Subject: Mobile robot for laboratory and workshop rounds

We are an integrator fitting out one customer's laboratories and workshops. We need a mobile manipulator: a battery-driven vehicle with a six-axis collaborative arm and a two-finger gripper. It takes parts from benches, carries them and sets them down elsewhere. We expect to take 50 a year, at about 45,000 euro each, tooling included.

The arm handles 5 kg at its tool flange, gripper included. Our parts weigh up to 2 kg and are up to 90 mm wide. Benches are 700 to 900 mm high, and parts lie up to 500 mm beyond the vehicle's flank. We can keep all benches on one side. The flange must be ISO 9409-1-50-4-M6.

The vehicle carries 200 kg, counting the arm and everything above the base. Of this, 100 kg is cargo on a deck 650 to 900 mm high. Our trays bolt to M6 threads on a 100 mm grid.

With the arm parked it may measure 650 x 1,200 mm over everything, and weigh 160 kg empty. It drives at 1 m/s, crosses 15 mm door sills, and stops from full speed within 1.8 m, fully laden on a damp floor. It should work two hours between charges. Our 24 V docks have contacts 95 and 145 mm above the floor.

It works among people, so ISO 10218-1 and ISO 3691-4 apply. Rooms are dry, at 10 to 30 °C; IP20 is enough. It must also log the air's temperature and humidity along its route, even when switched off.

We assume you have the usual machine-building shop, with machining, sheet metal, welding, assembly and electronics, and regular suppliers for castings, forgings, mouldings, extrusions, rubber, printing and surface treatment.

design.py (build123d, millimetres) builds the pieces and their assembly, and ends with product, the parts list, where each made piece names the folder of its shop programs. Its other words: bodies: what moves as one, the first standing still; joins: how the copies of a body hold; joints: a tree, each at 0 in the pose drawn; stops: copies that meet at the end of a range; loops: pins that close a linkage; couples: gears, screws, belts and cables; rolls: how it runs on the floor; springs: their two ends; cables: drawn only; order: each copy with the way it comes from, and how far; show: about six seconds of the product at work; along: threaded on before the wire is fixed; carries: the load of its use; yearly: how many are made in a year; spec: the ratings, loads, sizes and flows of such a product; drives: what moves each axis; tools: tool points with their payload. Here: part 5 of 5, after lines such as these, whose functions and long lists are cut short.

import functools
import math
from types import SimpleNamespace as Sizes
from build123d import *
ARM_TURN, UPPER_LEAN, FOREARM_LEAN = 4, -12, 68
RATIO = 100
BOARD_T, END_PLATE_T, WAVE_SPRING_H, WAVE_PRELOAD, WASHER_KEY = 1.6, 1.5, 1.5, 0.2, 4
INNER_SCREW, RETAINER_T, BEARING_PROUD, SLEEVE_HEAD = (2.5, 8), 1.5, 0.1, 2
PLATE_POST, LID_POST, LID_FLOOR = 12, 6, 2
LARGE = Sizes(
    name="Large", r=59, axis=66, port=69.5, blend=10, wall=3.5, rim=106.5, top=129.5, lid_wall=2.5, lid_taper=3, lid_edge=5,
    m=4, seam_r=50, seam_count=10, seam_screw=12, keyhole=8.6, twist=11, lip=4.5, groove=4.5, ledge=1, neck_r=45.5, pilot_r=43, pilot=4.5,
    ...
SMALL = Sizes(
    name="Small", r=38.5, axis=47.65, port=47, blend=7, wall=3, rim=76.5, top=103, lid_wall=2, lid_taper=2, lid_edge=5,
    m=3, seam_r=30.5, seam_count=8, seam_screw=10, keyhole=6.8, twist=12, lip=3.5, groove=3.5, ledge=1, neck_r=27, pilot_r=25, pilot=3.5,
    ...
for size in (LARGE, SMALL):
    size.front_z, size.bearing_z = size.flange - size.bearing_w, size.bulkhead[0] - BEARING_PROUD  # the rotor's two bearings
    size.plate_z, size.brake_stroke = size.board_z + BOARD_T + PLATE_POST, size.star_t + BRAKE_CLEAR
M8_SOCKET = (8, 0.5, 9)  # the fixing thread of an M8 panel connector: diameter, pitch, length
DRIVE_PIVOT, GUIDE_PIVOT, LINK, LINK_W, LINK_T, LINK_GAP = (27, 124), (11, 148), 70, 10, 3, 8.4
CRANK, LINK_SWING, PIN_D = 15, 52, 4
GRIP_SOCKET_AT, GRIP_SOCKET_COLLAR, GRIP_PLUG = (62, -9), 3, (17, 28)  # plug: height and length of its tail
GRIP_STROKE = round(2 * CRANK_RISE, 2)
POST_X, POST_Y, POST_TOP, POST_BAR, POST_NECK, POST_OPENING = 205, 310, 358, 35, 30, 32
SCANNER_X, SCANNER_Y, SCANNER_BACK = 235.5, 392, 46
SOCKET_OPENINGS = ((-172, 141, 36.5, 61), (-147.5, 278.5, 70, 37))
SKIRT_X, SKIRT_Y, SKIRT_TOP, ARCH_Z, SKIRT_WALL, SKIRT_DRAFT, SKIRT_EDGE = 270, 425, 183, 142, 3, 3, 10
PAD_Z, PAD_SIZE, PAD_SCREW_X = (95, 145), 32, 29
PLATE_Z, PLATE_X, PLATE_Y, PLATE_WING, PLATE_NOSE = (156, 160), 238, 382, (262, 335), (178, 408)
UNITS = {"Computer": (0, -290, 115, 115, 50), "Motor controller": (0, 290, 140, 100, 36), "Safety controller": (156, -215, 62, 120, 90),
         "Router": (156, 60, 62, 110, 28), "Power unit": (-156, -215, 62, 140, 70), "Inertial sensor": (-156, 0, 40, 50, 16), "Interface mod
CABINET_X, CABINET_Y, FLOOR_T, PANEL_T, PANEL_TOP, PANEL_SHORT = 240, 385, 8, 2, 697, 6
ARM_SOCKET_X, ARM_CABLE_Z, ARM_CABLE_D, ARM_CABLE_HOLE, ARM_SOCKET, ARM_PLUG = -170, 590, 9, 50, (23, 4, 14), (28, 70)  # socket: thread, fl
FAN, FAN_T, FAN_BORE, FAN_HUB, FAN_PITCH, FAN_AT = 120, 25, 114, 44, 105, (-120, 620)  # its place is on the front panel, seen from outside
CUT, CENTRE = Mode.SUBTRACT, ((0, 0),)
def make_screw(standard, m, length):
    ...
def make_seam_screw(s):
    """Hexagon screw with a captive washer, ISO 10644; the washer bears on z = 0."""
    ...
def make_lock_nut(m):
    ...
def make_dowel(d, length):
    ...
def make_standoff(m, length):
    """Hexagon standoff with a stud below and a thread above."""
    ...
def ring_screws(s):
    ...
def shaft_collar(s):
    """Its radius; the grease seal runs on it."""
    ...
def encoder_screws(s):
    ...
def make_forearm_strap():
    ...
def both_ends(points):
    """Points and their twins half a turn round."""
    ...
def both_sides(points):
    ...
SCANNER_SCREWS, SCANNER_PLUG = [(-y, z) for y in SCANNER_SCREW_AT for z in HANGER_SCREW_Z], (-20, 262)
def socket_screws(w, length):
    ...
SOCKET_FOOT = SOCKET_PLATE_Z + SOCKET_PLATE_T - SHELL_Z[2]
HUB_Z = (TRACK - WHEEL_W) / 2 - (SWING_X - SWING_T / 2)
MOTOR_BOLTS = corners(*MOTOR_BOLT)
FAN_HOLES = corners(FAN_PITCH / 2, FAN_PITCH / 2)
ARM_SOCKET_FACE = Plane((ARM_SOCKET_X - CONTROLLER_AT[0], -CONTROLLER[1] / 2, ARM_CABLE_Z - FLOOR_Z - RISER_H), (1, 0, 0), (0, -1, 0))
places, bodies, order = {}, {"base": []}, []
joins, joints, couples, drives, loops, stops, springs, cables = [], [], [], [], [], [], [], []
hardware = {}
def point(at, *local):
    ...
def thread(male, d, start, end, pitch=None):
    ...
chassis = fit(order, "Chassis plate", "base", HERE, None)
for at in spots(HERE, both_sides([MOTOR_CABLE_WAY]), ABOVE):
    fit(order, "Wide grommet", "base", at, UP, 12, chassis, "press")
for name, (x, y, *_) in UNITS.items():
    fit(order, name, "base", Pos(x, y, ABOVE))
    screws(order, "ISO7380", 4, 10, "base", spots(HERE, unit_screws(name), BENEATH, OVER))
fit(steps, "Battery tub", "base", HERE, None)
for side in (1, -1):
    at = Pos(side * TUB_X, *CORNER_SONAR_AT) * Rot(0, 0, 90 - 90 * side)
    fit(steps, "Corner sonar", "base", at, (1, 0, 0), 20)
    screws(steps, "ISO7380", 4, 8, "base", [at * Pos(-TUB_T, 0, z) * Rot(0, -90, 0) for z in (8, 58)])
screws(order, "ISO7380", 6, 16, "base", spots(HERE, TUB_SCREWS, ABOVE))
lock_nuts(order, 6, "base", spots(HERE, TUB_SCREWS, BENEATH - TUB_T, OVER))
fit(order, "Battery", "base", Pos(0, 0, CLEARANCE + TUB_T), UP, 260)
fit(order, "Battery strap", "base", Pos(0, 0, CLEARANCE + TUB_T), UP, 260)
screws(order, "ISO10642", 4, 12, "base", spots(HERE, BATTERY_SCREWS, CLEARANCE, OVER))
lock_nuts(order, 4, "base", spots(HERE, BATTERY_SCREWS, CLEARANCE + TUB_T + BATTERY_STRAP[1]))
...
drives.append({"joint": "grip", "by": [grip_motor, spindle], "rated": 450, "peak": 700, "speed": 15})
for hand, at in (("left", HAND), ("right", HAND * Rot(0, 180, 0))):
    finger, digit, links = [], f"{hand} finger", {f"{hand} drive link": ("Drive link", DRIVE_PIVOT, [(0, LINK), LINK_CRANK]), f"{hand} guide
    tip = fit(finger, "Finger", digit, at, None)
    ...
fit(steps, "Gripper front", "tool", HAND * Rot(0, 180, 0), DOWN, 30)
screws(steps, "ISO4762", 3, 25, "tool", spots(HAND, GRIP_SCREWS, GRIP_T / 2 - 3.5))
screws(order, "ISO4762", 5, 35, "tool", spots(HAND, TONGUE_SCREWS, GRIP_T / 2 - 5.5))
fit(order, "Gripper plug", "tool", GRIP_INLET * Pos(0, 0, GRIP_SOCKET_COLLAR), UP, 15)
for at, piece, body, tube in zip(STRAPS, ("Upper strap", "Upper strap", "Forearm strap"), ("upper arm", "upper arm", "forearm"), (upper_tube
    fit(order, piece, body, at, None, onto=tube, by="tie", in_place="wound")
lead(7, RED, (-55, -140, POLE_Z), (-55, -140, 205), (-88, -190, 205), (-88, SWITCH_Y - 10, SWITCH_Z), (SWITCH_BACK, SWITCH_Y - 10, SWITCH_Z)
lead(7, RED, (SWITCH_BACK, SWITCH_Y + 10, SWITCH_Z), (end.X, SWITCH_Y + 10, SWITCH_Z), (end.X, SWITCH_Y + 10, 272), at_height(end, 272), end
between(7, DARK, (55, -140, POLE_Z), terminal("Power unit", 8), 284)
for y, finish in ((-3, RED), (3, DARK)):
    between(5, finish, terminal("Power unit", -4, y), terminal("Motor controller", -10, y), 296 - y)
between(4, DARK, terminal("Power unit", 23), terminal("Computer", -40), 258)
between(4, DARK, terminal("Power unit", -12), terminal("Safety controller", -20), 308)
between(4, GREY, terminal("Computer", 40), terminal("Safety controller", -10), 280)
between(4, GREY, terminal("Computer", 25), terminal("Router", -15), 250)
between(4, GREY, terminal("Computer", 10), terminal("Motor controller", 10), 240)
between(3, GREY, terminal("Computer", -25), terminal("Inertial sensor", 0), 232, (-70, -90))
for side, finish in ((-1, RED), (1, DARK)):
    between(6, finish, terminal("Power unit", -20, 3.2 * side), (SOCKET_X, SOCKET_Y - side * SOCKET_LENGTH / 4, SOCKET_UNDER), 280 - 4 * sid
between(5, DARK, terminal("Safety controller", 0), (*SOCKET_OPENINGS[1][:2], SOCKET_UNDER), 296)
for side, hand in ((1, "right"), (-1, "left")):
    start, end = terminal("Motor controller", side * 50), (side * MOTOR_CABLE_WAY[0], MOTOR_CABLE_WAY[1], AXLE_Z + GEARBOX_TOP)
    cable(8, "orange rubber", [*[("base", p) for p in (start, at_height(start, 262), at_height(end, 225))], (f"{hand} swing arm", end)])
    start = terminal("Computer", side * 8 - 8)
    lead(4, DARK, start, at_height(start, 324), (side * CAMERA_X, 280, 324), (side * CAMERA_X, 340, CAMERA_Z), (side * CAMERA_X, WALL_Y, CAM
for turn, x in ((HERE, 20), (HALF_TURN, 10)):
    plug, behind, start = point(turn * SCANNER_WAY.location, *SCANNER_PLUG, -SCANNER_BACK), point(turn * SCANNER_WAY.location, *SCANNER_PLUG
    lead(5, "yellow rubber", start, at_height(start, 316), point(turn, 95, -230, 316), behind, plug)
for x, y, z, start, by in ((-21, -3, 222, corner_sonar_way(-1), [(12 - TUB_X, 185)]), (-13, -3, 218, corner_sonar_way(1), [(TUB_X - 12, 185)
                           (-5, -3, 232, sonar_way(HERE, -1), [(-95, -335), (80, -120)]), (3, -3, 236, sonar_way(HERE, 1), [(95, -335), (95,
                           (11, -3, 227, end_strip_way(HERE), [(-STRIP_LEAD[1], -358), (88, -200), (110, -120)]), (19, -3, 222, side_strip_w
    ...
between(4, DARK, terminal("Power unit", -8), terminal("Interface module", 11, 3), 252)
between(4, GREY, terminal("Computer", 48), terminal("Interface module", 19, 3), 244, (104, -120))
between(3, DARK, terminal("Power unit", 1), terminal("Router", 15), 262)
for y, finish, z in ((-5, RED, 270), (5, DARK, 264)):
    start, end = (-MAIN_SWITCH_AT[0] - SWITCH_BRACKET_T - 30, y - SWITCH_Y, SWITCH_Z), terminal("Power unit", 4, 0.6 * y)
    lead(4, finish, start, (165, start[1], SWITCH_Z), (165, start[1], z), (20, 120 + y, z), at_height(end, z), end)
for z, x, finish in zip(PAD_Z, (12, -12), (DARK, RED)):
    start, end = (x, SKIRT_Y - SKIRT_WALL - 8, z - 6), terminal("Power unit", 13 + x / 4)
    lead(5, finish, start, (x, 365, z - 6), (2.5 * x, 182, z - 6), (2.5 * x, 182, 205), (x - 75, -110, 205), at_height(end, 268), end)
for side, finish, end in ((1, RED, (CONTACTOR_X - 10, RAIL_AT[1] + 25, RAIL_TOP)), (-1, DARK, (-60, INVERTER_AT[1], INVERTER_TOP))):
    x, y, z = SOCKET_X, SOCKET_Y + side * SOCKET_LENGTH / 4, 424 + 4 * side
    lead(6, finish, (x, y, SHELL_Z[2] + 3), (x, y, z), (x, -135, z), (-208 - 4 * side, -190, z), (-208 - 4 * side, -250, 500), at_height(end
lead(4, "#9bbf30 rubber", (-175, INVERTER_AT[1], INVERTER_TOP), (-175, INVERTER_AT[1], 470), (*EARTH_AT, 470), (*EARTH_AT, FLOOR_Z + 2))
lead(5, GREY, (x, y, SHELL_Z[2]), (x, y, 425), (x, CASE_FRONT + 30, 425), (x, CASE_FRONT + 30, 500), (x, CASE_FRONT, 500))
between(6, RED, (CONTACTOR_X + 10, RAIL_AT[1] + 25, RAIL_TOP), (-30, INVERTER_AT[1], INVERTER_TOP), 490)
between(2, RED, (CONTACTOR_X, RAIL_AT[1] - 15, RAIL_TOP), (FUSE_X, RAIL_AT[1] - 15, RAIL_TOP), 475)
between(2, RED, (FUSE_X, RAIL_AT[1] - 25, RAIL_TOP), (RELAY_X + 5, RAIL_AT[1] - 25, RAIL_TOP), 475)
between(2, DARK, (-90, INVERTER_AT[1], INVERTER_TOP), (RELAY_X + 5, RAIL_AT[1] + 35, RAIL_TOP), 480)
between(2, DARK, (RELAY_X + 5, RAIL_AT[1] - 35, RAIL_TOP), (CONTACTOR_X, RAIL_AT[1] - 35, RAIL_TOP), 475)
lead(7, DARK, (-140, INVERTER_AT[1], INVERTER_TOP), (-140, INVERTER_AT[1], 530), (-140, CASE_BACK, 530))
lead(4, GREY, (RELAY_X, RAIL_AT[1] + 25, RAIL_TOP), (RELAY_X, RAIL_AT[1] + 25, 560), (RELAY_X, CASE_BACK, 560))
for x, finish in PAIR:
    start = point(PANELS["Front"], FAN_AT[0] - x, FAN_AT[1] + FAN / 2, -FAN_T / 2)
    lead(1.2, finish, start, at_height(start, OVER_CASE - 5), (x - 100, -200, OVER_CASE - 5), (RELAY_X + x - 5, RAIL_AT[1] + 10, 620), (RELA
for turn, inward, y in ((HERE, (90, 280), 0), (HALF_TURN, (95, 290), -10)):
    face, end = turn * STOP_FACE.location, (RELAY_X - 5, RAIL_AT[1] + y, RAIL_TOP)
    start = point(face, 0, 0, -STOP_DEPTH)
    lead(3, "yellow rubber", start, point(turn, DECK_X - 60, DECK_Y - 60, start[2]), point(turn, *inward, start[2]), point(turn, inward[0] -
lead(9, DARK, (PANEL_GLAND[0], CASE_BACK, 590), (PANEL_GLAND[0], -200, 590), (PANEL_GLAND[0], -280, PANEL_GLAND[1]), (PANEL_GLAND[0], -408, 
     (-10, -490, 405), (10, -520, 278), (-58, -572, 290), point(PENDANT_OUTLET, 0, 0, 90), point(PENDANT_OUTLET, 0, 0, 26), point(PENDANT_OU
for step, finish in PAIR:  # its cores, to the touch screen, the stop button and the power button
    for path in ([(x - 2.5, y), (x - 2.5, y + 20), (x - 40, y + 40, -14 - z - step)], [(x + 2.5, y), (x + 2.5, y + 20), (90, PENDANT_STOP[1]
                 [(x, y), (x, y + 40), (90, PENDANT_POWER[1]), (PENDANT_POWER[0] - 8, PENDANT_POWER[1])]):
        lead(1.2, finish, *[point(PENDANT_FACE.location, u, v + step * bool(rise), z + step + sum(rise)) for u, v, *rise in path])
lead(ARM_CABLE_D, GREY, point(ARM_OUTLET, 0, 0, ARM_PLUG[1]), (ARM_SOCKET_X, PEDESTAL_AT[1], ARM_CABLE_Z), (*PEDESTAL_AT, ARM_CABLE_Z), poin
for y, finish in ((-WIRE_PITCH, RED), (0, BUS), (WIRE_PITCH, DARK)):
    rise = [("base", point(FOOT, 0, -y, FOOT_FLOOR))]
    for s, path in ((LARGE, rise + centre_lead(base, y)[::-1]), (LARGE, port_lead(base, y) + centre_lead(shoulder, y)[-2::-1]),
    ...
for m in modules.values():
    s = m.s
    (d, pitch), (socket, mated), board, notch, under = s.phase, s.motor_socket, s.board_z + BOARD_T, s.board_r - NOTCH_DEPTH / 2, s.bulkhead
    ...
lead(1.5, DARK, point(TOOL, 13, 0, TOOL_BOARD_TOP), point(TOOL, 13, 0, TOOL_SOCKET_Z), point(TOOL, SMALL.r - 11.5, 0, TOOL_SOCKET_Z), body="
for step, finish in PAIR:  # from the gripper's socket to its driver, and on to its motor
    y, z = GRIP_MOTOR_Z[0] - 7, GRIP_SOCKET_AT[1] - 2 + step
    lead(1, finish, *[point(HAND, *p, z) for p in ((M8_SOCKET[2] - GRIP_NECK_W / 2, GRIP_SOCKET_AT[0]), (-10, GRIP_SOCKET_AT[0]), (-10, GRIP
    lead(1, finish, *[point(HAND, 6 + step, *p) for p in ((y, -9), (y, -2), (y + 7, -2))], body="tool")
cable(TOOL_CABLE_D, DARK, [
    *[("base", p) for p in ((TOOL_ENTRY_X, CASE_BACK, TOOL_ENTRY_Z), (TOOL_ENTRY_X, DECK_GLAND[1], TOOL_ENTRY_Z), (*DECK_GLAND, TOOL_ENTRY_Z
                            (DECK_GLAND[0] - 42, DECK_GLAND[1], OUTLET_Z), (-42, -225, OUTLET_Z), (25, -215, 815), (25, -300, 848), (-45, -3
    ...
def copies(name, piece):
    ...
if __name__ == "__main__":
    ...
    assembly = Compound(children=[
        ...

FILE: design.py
        *copies("Forearm strap", make_forearm_strap()),  # Forearm strap
        *copies("Button screw M4x10", make_screw("ISO7380", 4, 10)),  # Button screw M4x10
        *copies("Button screw M4x8", make_screw("ISO7380", 4, 8)),  # Button screw M4x8
        *copies("Button screw M6x16", make_screw("ISO7380", 6, 16)),  # Button screw M6x16
        *copies("Lock nut M6", make_lock_nut(6)),  # Lock nut M6
        *copies("Countersunk screw M4x12", make_screw("ISO10642", 4, 12)),  # Countersunk screw M4x12
        *copies("Lock nut M4", make_lock_nut(4)),  # Lock nut M4
        *copies("Button screw M4x6", make_screw("ISO7380", 4, 6)),  # Button screw M4x6
        *copies("Cap screw M6x16", make_screw("ISO4762", 6, 16)),  # Cap screw M6x16
        *copies("Button screw M6x25", make_screw("ISO7380", 6, 25)),  # Button screw M6x25
        *copies("Dowel 12x80", make_dowel(12, 80)),  # Dowel 12x80
        *copies("Button screw M5x10", make_screw("ISO7380", 5, 10)),  # Button screw M5x10
        *copies("Button screw M5x12", make_screw("ISO7380", 5, 12)),  # Button screw M5x12
        *copies("Cap screw M4x10", make_screw("ISO4762", 4, 10)),  # Cap screw M4x10
        *copies("Button screw M3x8", make_screw("ISO7380", 3, 8)),  # Button screw M3x8
        *copies("Button screw M4x12", make_screw("ISO7380", 4, 12)),  # Button screw M4x12
        *copies("Standoff M6x170", make_standoff(6, 170)),  # Standoff M6x170
        *copies("Button screw M6x10", make_screw("ISO7380", 6, 10)),  # Button screw M6x10
        *copies("Countersunk screw M8x25", make_screw("ISO10642", 8, 25)),  # Countersunk screw M8x25
        *copies("Cap screw M10x25", make_screw("ISO4762", 10, 25)),  # Cap screw M10x25
        *copies("Cap screw M8x30", make_screw("ISO4762", 8, 30)),  # Cap screw M8x30
        *copies("Button screw M5x8", make_screw("ISO7380", 5, 8)),  # Button screw M5x8
        *copies("Button screw M4x14", make_screw("ISO7380", 4, 14)),  # Button screw M4x14
        *copies("Standoff M4x22", make_standoff(4, 22)),  # Standoff M4x22
        *copies("Countersunk screw M4x10", make_screw("ISO10642", 4, 10)),  # Countersunk screw M4x10
        *copies("Button screw M6x8 10.9", make_screw("ISO7380", 6, 8)),  # Button screw M6x8 10.9
        *copies("Cap screw M4x12", make_screw("ISO4762", 4, 12)),  # Cap screw M4x12
        *copies("Cap screw M3x8", make_screw("ISO4762", 3, 8)),  # Cap screw M3x8
        *copies("Dowel 8x20", make_dowel(8, 20)),  # Dowel 8x20
        *copies("Button screw M8x20 10.9", make_screw("ISO7380", 8, 20)),  # Button screw M8x20 10.9
        *copies("Button screw M2.5x8", make_screw("ISO7380", *INNER_SCREW)),  # Button screw M2.5x8
        *copies("Standoff M3x6", make_standoff(3, LID_POST)),  # Standoff M3x6
        *copies("Cap screw M4x30 12.9", make_screw("ISO4762", 4, 30)),  # Cap screw M4x30 12.9
        *copies("Cap screw M4x20 12.9", make_screw("ISO4762", 4, 20)),  # Cap screw M4x20 12.9
        *copies("Seam screw M4x12", make_seam_screw(LARGE)),  # Seam screw M4x12
        *copies("Standoff M3x17", make_standoff(3, 17)),  # Standoff M3x17
        *copies("Standoff M3x15", make_standoff(3, 15)),  # Standoff M3x15
        *copies("Button screw M2.5x5", make_screw("ISO7380", 2.5, 5)),  # Button screw M2.5x5
        *copies("Dowel 3x6", make_dowel(3, 6)),  # Dowel 3x6
        *copies("Countersunk screw M4x14", make_screw("ISO10642", 4, 14)),  # Countersunk screw M4x14
        *copies("Seam screw M3x10", make_seam_screw(SMALL)),  # Seam screw M3x10
        *copies("Cap screw M3x25 12.9", make_screw("ISO4762", 3, 25)),  # Cap screw M3x25 12.9
        *copies("Cap screw M3x16 12.9", make_screw("ISO4762", 3, 16)),  # Cap screw M3x16 12.9
        *copies("Standoff M3x12", make_standoff(3, 12)),  # Standoff M3x12
        *copies("Cap screw M2.5x6", make_screw("ISO4762", 2.5, 6)),  # Cap screw M2.5x6
        *copies("Set screw M2x10", make_screw("ISO4026", 2, 10)),  # Set screw M2x10

        *copies("Set screw M3x16", make_screw("ISO4026", 3, 16)),  # Set screw M3x16
        *copies("Button screw M3x6", make_screw("ISO7380", 3, 6)),  # Button screw M3x6
        *copies("Countersunk screw M6x25", make_screw("ISO10642", 6, 25)),  # Countersunk screw M6x25
        *copies("Dowel 6x12", make_dowel(6, 12)),  # Dowel 6x12
        *copies("Cap screw M6x12", make_screw("ISO4762", 6, 12)),  # Cap screw M6x12
        *copies("Dowel 4x14", make_dowel(4, 14)),  # Dowel 4x14
        *copies("Dowel 4x30", make_dowel(4, 30)),  # Dowel 4x30
        *copies("Cap screw M3x25", make_screw("ISO4762", 3, 25)),  # Cap screw M3x25
        *copies("Cap screw M5x35", make_screw("ISO4762", 5, 35)),  # Cap screw M5x35
    ])


def made(name, material, finish, **more):
    return {name: {"folder": name.lower().replace(" ", "_"), "material": material, "finish": finish, **more}}


def bought(name, what, finish, grams, material="steel", **more):
    return {name: {"bought": what, "finish": finish, "material": material, **({"grams": grams} if grams else {}), **more}}


def threads_at(m, points, z0, z1):
    return [thread(False, m, (x, y, z0), (x, y, z1)) for x, y in points]


ALUMINIUM, SHEET, CASTING, STEEL = "aluminium 6061-T6", "aluminium 5052-H32", "aluminium A356", "mild steel S235"
ARM_GREY, LID_BLUE, IRON_GREY, WHITE, BLACK, BRIGHT = "#7f7b75 paint", "#a9cbdc plastic", "#505356 plastic", "#ece8dc paint", "black plastic", "aluminium"
CHASSIS_GREY, BLACKENED = "#3c3e42 paint", "#1c1c1e paint"


def module_pieces(s, gear, gear_grams, motor, motor_grams):
    solenoid = f"locking solenoid {s.solenoid[0]} x {s.solenoid[1]}, stroke {s.brake_stroke}, 48 V, 12 W to pull and 1 W to hold, with a hardened pin in two bushes and a 0.5 N spring"
    encoder = f"hollow-shaft magnetic absolute encoder, 19 bit, BiSS, 12 V 0.4 W, with bearing and clamp collar, bore {s.sleeve[0]}"
    n, reducer = s.name, f"strain wave reducer size {gear}, {RATIO}:1, hollow, with crossed roller bearing, keyed bore {2 * s.journal_r:g} F7"
    return {
        **made(f"{n} lid", "PA12", LID_BLUE), **made(f"{n} lid gasket", "foam", "#8c9aa2 foam"), **made(f"{n} output flange", ALUMINIUM, BRIGHT),
        **made(f"{n} rotor shaft", "alloy steel 42CrMo4", "steel"), **made(f"{n} wire sleeve", ALUMINIUM, BRIGHT), **made(f"{n} star wheel", "spring steel", "steel"),
        **made(f"{n} end plate", SHEET, BRIGHT), **made(f"{n} drive board", "FR4", "green"), **made(f"{n} glide ring", "PTFE", "#dcdad4 plastic", flexible=True),
        **made(f"{n} flat ring", "rubber NBR", "#3a3634 rubber"), **made(f"{n} seal carrier", ALUMINIUM, BRIGHT), **made(f"{n} clutch washer", "phosphor bronze", "bronze"),
        **made(f"{n} bearing retainer", "stainless steel 304", "stainless steel"),
        **bought(f"{n} shaft ring", f"spiral retaining ring for a DIN 471 groove, {2 * s.journal_r:g} x {s.shaft_ring[1]}", "steel", None, "spring steel", flexible=True),
        **bought(f"{n} generator key", f"parallel key DIN 6885 A {s.key[0]} x {s.key[0]} x {s.key[1]}", "steel", None),
        **bought(f"{n} lip seal", f"radial shaft seal NBR {2 * shaft_collar(s)} x {s.seal[0]} x {s.seal[1]}", "black rubber", None, "rubber NBR"),
        **bought(f"{n} circlip", f"circlip DIN 471 {2 * s.tail_r:g} x {s.circlip[1]}", "blackened steel", None, "spring steel", flexible=True),
        **bought(f"{n} flexspline", reducer, "steel", gear_grams[0]), **bought(f"{n} wave generator", reducer, "steel", gear_grams[2]),
        **bought(f"{n} circular spline", reducer, "steel", gear_grams[1], threads=threads_at(s.m, ring_screws(s), s.flange, s.flange + 12)),
        **bought(f"{n} stator", motor, "copper", motor_grams[0]), **bought(f"{n} rotor", motor, "blackened steel", motor_grams[1]),
        f"{n} bearing inner ring": {"bought": f"BEARING {s.bearing}"}, f"{n} bearing outer ring": {"bought": f"BEARING {s.bearing}"},
        **bought(f"{n} preload spring", f"wave spring for a {s.bearing} bearing, 3 free, fitted at {WAVE_SPRING_H}", "steel", None, "spring steel", flexible=True),
        **bought(f"{n} brake spring", f"nested wave spring {2 * s.tail_r + 0.2:g} x {2 * s.tail_r + 6:g}, {s.clutch_spring[1]} N at {s.clutch_spring[0]}", "steel", None, "spring steel", flexible=True),
        **bought(f"{n} encoder disc", f"reflective encoder disc {2 * s.disc_r} with hub, 12.5 lines a mm and index", "chrome", s.disc_r // 3, "aluminium"),
        **bought(f"{n} magnet ring", encoder, BLACK, 3, "ferrite"), **bought(f"{n} encoder case", encoder, BLACK, None, "plastic", threads=threads_at(2.5, encoder_screws(s), 0, -4.5)),
        **bought(f"{n} brake solenoid", solenoid, "zinc steel", None), **bought(f"{n} brake pin", solenoid, "steel", None)}


def unit_piece(name, what, grams, finish):
    return bought(name, what, finish, grams, "aluminium", threads=threads_at(4, both_ends([(0, UNITS[name][3] / 2 - 10)]), 0, 10))


def gear_motor_pieces(hand):
    what = f"right-angle gear motor, brushless 24 V 250 W, 20:1, with encoder and brake, {hand.lower()} hand"
    return {**bought(f"{hand} gear motor", what, BLACKENED, 2700, "aluminium", threads=threads_at(6, MOTOR_BOLTS, 0, -14)),
            **bought(f"{hand} motor shaft", what, "steel", 200, threads=threads_at(6, CENTRE, HUB_Z + 23.5, HUB_Z + 7))}


CASTER, GRIP_DRIVE = "swivel castor 125 x 32 with M12 stem, 100 kg", "flanged gear motor 22 mm, 24 V 40 W, 14:1, with encoder, lead screw 6 x 1 and nut"
SOCKET_THREAD = thread(True, M8_SOCKET[0], (0, 0, 0), (0, 0, -M8_SOCKET[2]), M8_SOCKET[1])
DECK_STOP, PENDANT_STOP_SWITCH = "emergency stop button 16 mm, 20 deep, two break contacts, 24 V 2 A, with lead and plug", "emergency stop button 22 mm, two break contacts, 24 V 2 A"


def pose(turn, upper, fore, roll):
    return {"base joint": turn, "shoulder joint": upper - UPPER_LEAN, "elbow joint": fore - upper - FOREARM_LEAN + UPPER_LEAN, "wrist 1 joint": fore - FOREARM_LEAN, "wrist 3 joint": roll}


product = {
    "name": "Mobile manipulator: six-axis 5 kg cobot on a 200 kg driving base",
    "yearly": 50,
    "pieces": {
        **module_pieces(LARGE, 25, (460, 330, 100), "frameless torque motor 85 mm, 48 V, 1.9 N m at 3030 rpm, 600 W, 0.13 N m/A", (520, 200)),
        **module_pieces(SMALL, 14, (200, 130, 40), "frameless torque motor 55 mm, 48 V, 0.2 N m (peak 0.45), 60 W", (150, 60)),
        **made("Base housing", CASTING, ARM_GREY), **made("Arm housing", CASTING, ARM_GREY), **made("Wrist housing", CASTING, ARM_GREY), **made("Elbow piece", CASTING, ARM_GREY),
        **made("Foot", ALUMINIUM, BRIGHT), **made("Tube flange", ALUMINIUM, BRIGHT), **made("Tube ring", ALUMINIUM, BRIGHT), **made("Upper tube", ALUMINIUM, BRIGHT),
        **made("Forearm tube", ALUMINIUM, BRIGHT), **made("Tool flange", ALUMINIUM, BRIGHT), **made("Tool board", "FR4", "green"), **made("Tool foil", "PET", "clear"),
        **bought("Tool socket", "M8 eight-pin panel socket with cap, fixing thread M8 x 0.5, 24 V 0.6 A", "nickel", 6, "brass", threads=[SOCKET_THREAD]),
        **bought("Upper strap", "hook-and-loop strap 12 x 320", "#0d6b4b fabric", 3, "fabric"), **bought("Forearm strap", "hook-and-loop strap 12 x 280", "#0d6b4b fabric", 3, "fabric"),
        **made("Gripper adapter", ALUMINIUM, BRIGHT), **made("Gripper front", ALUMINIUM, "#d2d0c8 paint"), **made("Gripper back", ALUMINIUM, "#d2d0c8 paint"),
        **made("Drive link", "stainless steel 304", BLACKENED), **made("Guide link", "stainless steel 304", BLACKENED), **made("Finger", ALUMINIUM, BRIGHT),
        **made("Finger pad", "rubber NBR", "black rubber"), **made("Yoke", "brass C360", "brass"),
        **bought("Gripper motor", GRIP_DRIVE, "steel", 130), **bought("Gripper spindle", GRIP_DRIVE, "steel", 8), **bought("Gripper nut", GRIP_DRIVE, "bronze", 4, "bronze"),
        **bought("Gripper driver", "potted motor driver 24 V 2 A with serial input", BLACK, 6, "epoxy"),
        **bought("Gripper socket", "M8 four-pin panel connector with leads, fixing thread M8 x 0.5, 24 V 4 A", "nickel", 6, "brass",
                 threads=[SOCKET_THREAD, thread(True, 8, (0, 0, GRIP_SOCKET_COLLAR), (0, 0, GRIP_SOCKET_COLLAR + 7), 1)]),
        **bought("Gripper plug", "M8 four-pin right-angle cable plug with a ring nut, keyed, moulded on, 24 V 4 A", BLACK, 6, "plastic", threads=[thread(False, 8, (0, 0, 0), (0, 0, 8), 1)]),
        **made("Top shell", "ABS", IRON_GREY), **made("Side cover", "ABS", IRON_GREY), **made("Rear cover", "ABS", IRON_GREY), **made("Front cover", "ABS", IRON_GREY),
        **made("Cover block", "ABS", IRON_GREY), **made("Bumper", "PA12", BLACK), **made("Side light guide", "acrylic", "#f0b850 plastic"), **made("End light guide", "acrylic", "#f0b850 plastic"),
        **bought("Side light strip", "RGB LED strip 24 V 5 W, 568 long, self-adhesive", "#f0b850 plastic", 18, "plastic"),
        **bought("End light strip", "RGB LED strip 24 V 3 W, 312 long, self-adhesive", "#f0b850 plastic", 10, "plastic"),
        **bought("Sonar", "ultrasonic sensor pair 40 kHz, 5 V", "chrome", 9, "aluminium"),
        **bought("Corner sonar", "ultrasonic sensor pair 40 kHz in a case, 5 V", BLACK, 25, "plastic", threads=[thread(False, 4, (0, 0, z), (7, 0, z)) for z in (8, 58)]),
        **bought("Charging pad", "charging contact 24 V 25 A in its insulating carrier", "nickel", 60, "plastic", threads=threads_at(4, both_sides([(PAD_SCREW_X, 0)]), -SKIRT_WALL, -SKIRT_WALL - 8)),
        **bought("Wide grommet", "grommet for a 24 hole", "black rubber", None, "rubber"), **bought("Wall grommet", "grommet for a 6 hole", "black rubber", None, "rubber"),
        **bought("Pedestal grommet", f"grommet for a {ARM_CABLE_HOLE} hole", "black rubber", None, "rubber"),
        **made("Sensor board", "FR4", "green"), **made("Sensor pad", "foam", "black foam"),
        **made("Chassis plate", STEEL, CHASSIS_GREY), **made("Battery tub", STEEL, CHASSIS_GREY), **made("Battery strap", STEEL, "zinc steel"), **made("Side wall", STEEL, BLACKENED),
        **made("End wall", STEEL, BLACKENED), **made("Load post", STEEL, "zinc steel"), **made("Scanner hanger", STEEL, BLACKENED), **made("Scanner guard", STEEL, BLACKENED),
        **bought("Battery", "lithium NMC battery 24 V 40 Ah with protection board, fuse and thermistor", "#23364f plastic", 8000, "plastic"),
        **bought("Main switch", "battery isolator switch 24 V 100 A, M22 bush", "red plastic", 120, "plastic", threads=[thread(True, 22, (0, 0, 0), (0, 0, 10), 1)]),
        **bought("Charge socket", "keyed two-pole panel socket for a cable charger, touch-safe, 24 V 20 A, M22 bush", BLACK, 30, "plastic", threads=[thread(True, 22, (0, 0, 0), (0, 0, 12), 1)]),
        **bought("Scanner", "safety laser scanner 270 degrees, four switched protective fields to 2 m, 24 V 8 W", BLACK, 1200, "plastic",
                 threads=[thread(False, 5, (-SCANNER_BACK, y, z), (10 - SCANNER_BACK, y, z)) for y, z in SCANNER_SCREWS]),
        **bought("Depth camera", "depth camera, USB 5 V 2 W", BLACK, 75, "plastic", threads=[thread(False, 3, (x, 0, 0), (x, 8, 0)) for x in (22, -22)]),
        **unit_piece("Computer", "passively cooled computer 24 V 30 W", 900, BLACKENED), **unit_piece("Motor controller", "dual brushless motor controller 24 V 2 x 30 A with brake outputs", 500, BRIGHT),
        **unit_piece("Safety controller", "safety controller 24 V 5 W", 450, "yellow plastic"), **unit_piece("Router", "dual-band wireless router 24 V 5 W", 200, "white plastic"),
        **unit_piece("Power unit", "power distribution unit 24 V 80 A with fuses, two contactors and a charge relay", 900, "grey plastic"), **unit_piece("Inertial sensor", "inertial sensor, USB 5 V", 40, "red plastic"),
        **unit_piece("Interface module", "USB interface module 24 V 2 A with six 5 V sonar ports and four RGB strip outputs", 150, "grey plastic"),
        **made("Socket plate", STEEL, "zinc steel"), **made("Switch bracket", STEEL, BLACKENED),
        **bought("Power socket", "panel socket 24 V 60 A", BLACK, 70, "plastic", threads=threads_at(4, socket_screws(*SOCKET_OPENINGS[0][2:]), SOCKET_FOOT, SOCKET_FOOT + 10)),
        **bought("Signal socket", "panel socket for Ethernet and the stop circuit", BLACK, 60, "plastic", threads=threads_at(4, socket_screws(*SOCKET_OPENINGS[1][2:]), SOCKET_FOOT, SOCKET_FOOT + 10)),
        **bought("Caster head", CASTER, "zinc steel", 200, threads=[thread(True, 12, (0, 0, PLATE_Z[0]), (0, 0, PLATE_Z[0] + 22))]), **bought("Caster fork", CASTER, "zinc steel", 380),
        **bought("Caster wheel", CASTER, BLACK, 200, "PA6"), **bought("Caster tyre", CASTER, "#8a857c rubber", 160, "rubber"),
        **gear_motor_pieces("Right"), **gear_motor_pieces("Left"), **bought("Drive tyre", "polyurethane tyre 125 x 32, bore 100, for bonding", "#2f6fc0 rubber", 170, "TPU"),
        **made("Drive hub", ALUMINIUM, BRIGHT), **bought("Hub key", "parallel key DIN 6885 A 5 x 5 x 28", "steel", 5), **bought("Hub washer", "washer ISO 7094 6.4 x 24 x 2", "zinc steel", 6),
        **made("Swing arm", STEEL, CHASSIS_GREY), **made("Swing boss", STEEL, CHASSIS_GREY), **made("Swing bush", "phosphor bronze", "bronze"), **made("Swing fork", ALUMINIUM, CHASSIS_GREY), **made("Spring seat", ALUMINIUM, BRIGHT),
        **made("Wheel spring", "spring steel", "steel"),
        **made("Cabinet floor", SHEET, WHITE), **made("Upright", "aluminium 6063-T6", BRIGHT), **made("Column", "aluminium 6063-T6", BRIGHT), **made("Top frame", SHEET, BRIGHT),

        **made("Deck", SHEET, "#aaa59a paint"), **made("Stop cap", "PA12", "#3c3c3c plastic"), **made("Corner cap", "PA12", "#3c3c3c plastic"),
        **made("Rear panel", SHEET, WHITE), **made("Right panel", SHEET, WHITE), **made("Front panel", SHEET, WHITE), **made("Left panel", SHEET, WHITE),
        **made("Pedestal outer", SHEET, WHITE), **made("Pedestal inner", SHEET, WHITE), **made("Pedestal brace", STEEL, "zinc steel"), **made("Controller riser", STEEL, "zinc steel"),
        **made("Mount plate", ALUMINIUM, BRIGHT), **made("Dark plate", ALUMINIUM, "#67656a paint"),
        **bought("Slot nut", "T-slot nut M5 for slot 8, with spring ball", "zinc steel", 8, threads=threads_at(5, CENTRE, -0.4, -8)),
        **bought("Stop switch", DECK_STOP, "yellow plastic", 12, "plastic", threads=[thread(True, 16, (0, 0, 0), (0, 0, -14), 1)]), **bought("Stop button", DECK_STOP, "red plastic", 5, "plastic"),
        **bought("Elbow gland", "right-angle cable gland M16 x 1.5", BLACK, None, "PA6", threads=[thread(True, 16, (0, 0, 0), (0, 0, -8), 1.5)]),
        **bought("Corner trim", f"anodised corner trim 12 x 12, self-adhesive, {PANEL_TOP - POST_TOP} long", "#8d8a84 paint", None, "aluminium"),
        "Gland": {"bought": "GLAND M16", "finish": BLACK}, **bought("Gland nut", "lock nut M16 x 1.5", BLACK, 2, "PA6", threads=[thread(False, 16, (0, 0, 0), (0, 0, 4), 1.5)]),
        **bought("Arm controller", "arm control box 230 V with fused 48 V 720 W supply, braking resistor and two-channel safety board; vents, socket, cable entries and lugs at its ends", "#b9bcbf paint", 15000,
                 threads=[thread(True, ARM_SOCKET[0], *[point(ARM_SOCKET_FACE.location, 0, 0, z) for z in ARM_SOCKET[1:]], 1)]),
        **bought("Arm plug", "keyed M23 cable plug for power and bus, with cord grip, 48 V 28 A", "nickel", 110, "brass",
                 threads=[thread(False, ARM_SOCKET[0], (0, 0, ARM_SOCKET[1]), (0, 0, ARM_SOCKET[2] + 1), 1)]),
        **bought("Inverter", "sine inverter 24 V to 230 V, 1000 W, fused", "#2a5d9c paint", 2600, "aluminium"), **bought("Mounting rail", "top-hat rail EN 60715 35 x 7.5, 150 long", "zinc steel", 50),
        **bought("Safety relay", "two-channel safety relay 24 V 2 W", "yellow plastic", 190, "plastic"), **bought("Contactor", "contactor 24 V DC 60 A, coil 24 V 4 W", "grey plastic", 480, "plastic"),
        **bought("Fuse terminal", "rail terminal with a 2 A fuse", "grey plastic", 15, "plastic"),
        **bought("Fan", f"fan {FAN} x {FAN_T}, 24 V 5 W, 170 m3/h, 65 Pa", BLACK, 175, "plastic", threads=threads_at(4, FAN_HOLES, 0, -FAN_T)),
        **made("Pendant frame", ALUMINIUM, "#dcd8d2 paint"), **made("Pendant back", "PA12", "#9fb6c4 plastic"), **made("Pendant bracket", SHEET, BRIGHT),
        **bought("Touch screen", "12 inch touch screen with controller, 12 V 10 W", "#dff4f2 plastic", 650, "glass"),
        **bought("Pendant stop switch", PENDANT_STOP_SWITCH, "yellow plastic", 35, "plastic", threads=[thread(True, 22, (0, 0, 0), (0, 0, -16), 1)]),
        **bought("Pendant stop button", PENDANT_STOP_SWITCH, "red plastic", 15, "plastic"),
        **bought("Thread insert", "knurled heat-set insert M4 x 8", "brass", None, "brass", threads=threads_at(4, CENTRE, 0, 8)),
        **bought("Threaded bush", "threaded bush M16 x 1, 18 x 12", "brass", None, "brass", threads=[thread(False, 16, (0, 0, 0), (0, 0, -12), 1)]),
        **bought("Switch nut", "ring nut M22 x 1", BLACK, 2, "PA6", threads=[thread(False, 22, (0, 0, 0), (0, 0, 5), 1)]),
        **bought("Power button", "lit push button 16 mm, 24 V 1 A", "#bfe8d2 plastic", 14, "plastic", threads=[thread(True, 16, (0, 0, 0), (0, 0, -16), 1.5)]),
        **hardware},
    "bodies": bodies, "joins": joins, "joints": joints, "couples": couples, "loops": loops, "stops": stops, "springs": springs, "drives": drives, "cables": cables, "order": order,
    "rolls": {"along": [0, 1, 0], "wheels": rolling},
    "tools": [{"on": "Tool flange-1", "at": point(TOOL, 0, 0, 0), "payload_kg": 5}],
    "carries": [{"on": ["Deck-1"], "newtons": 1300}],  # the base's 200 kg, less cabinet and arm
    "show": [{"move": {"roll": 400}, "seconds": 1},
             {"move": {**pose(-90, 33, 88, 90), "wrist 2 joint": 20, "grip": GRIP_STROKE}, "seconds": 1.3},
             {"move": {**pose(-90, 36, 100, 90), "wrist 2 joint": 0}, "seconds": 0.6},
             {"move": {"grip": 4}, "seconds": 0.7},
             {"move": pose(-30, 10, 100, 45), "seconds": 1},
             {"move": pose(10, 18, 128, 0), "seconds": 0.7},
             {"move": {"grip": 10}, "seconds": 0.5},
             {"move": {**pose(0, UPPER_LEAN, FOREARM_LEAN, 0), "grip": 0, "roll": 0}, "seconds": 1.1}],
    # The mass is an estimate: base 65 kg, arm 18.4, controller 15, pendant 1.5, gripper 1, cabinet with inverter 30.
    "spec": {"grams": 131000, "volts": 24, "ip": 20,
             "work": [{"drive": "grip", "by": "motor", "out": "left drive link", "travel": LINK_SWING, "newtons": 2 * 40 * LINK, "rated": 450}]},  # 40 N at each of the two fingers
}
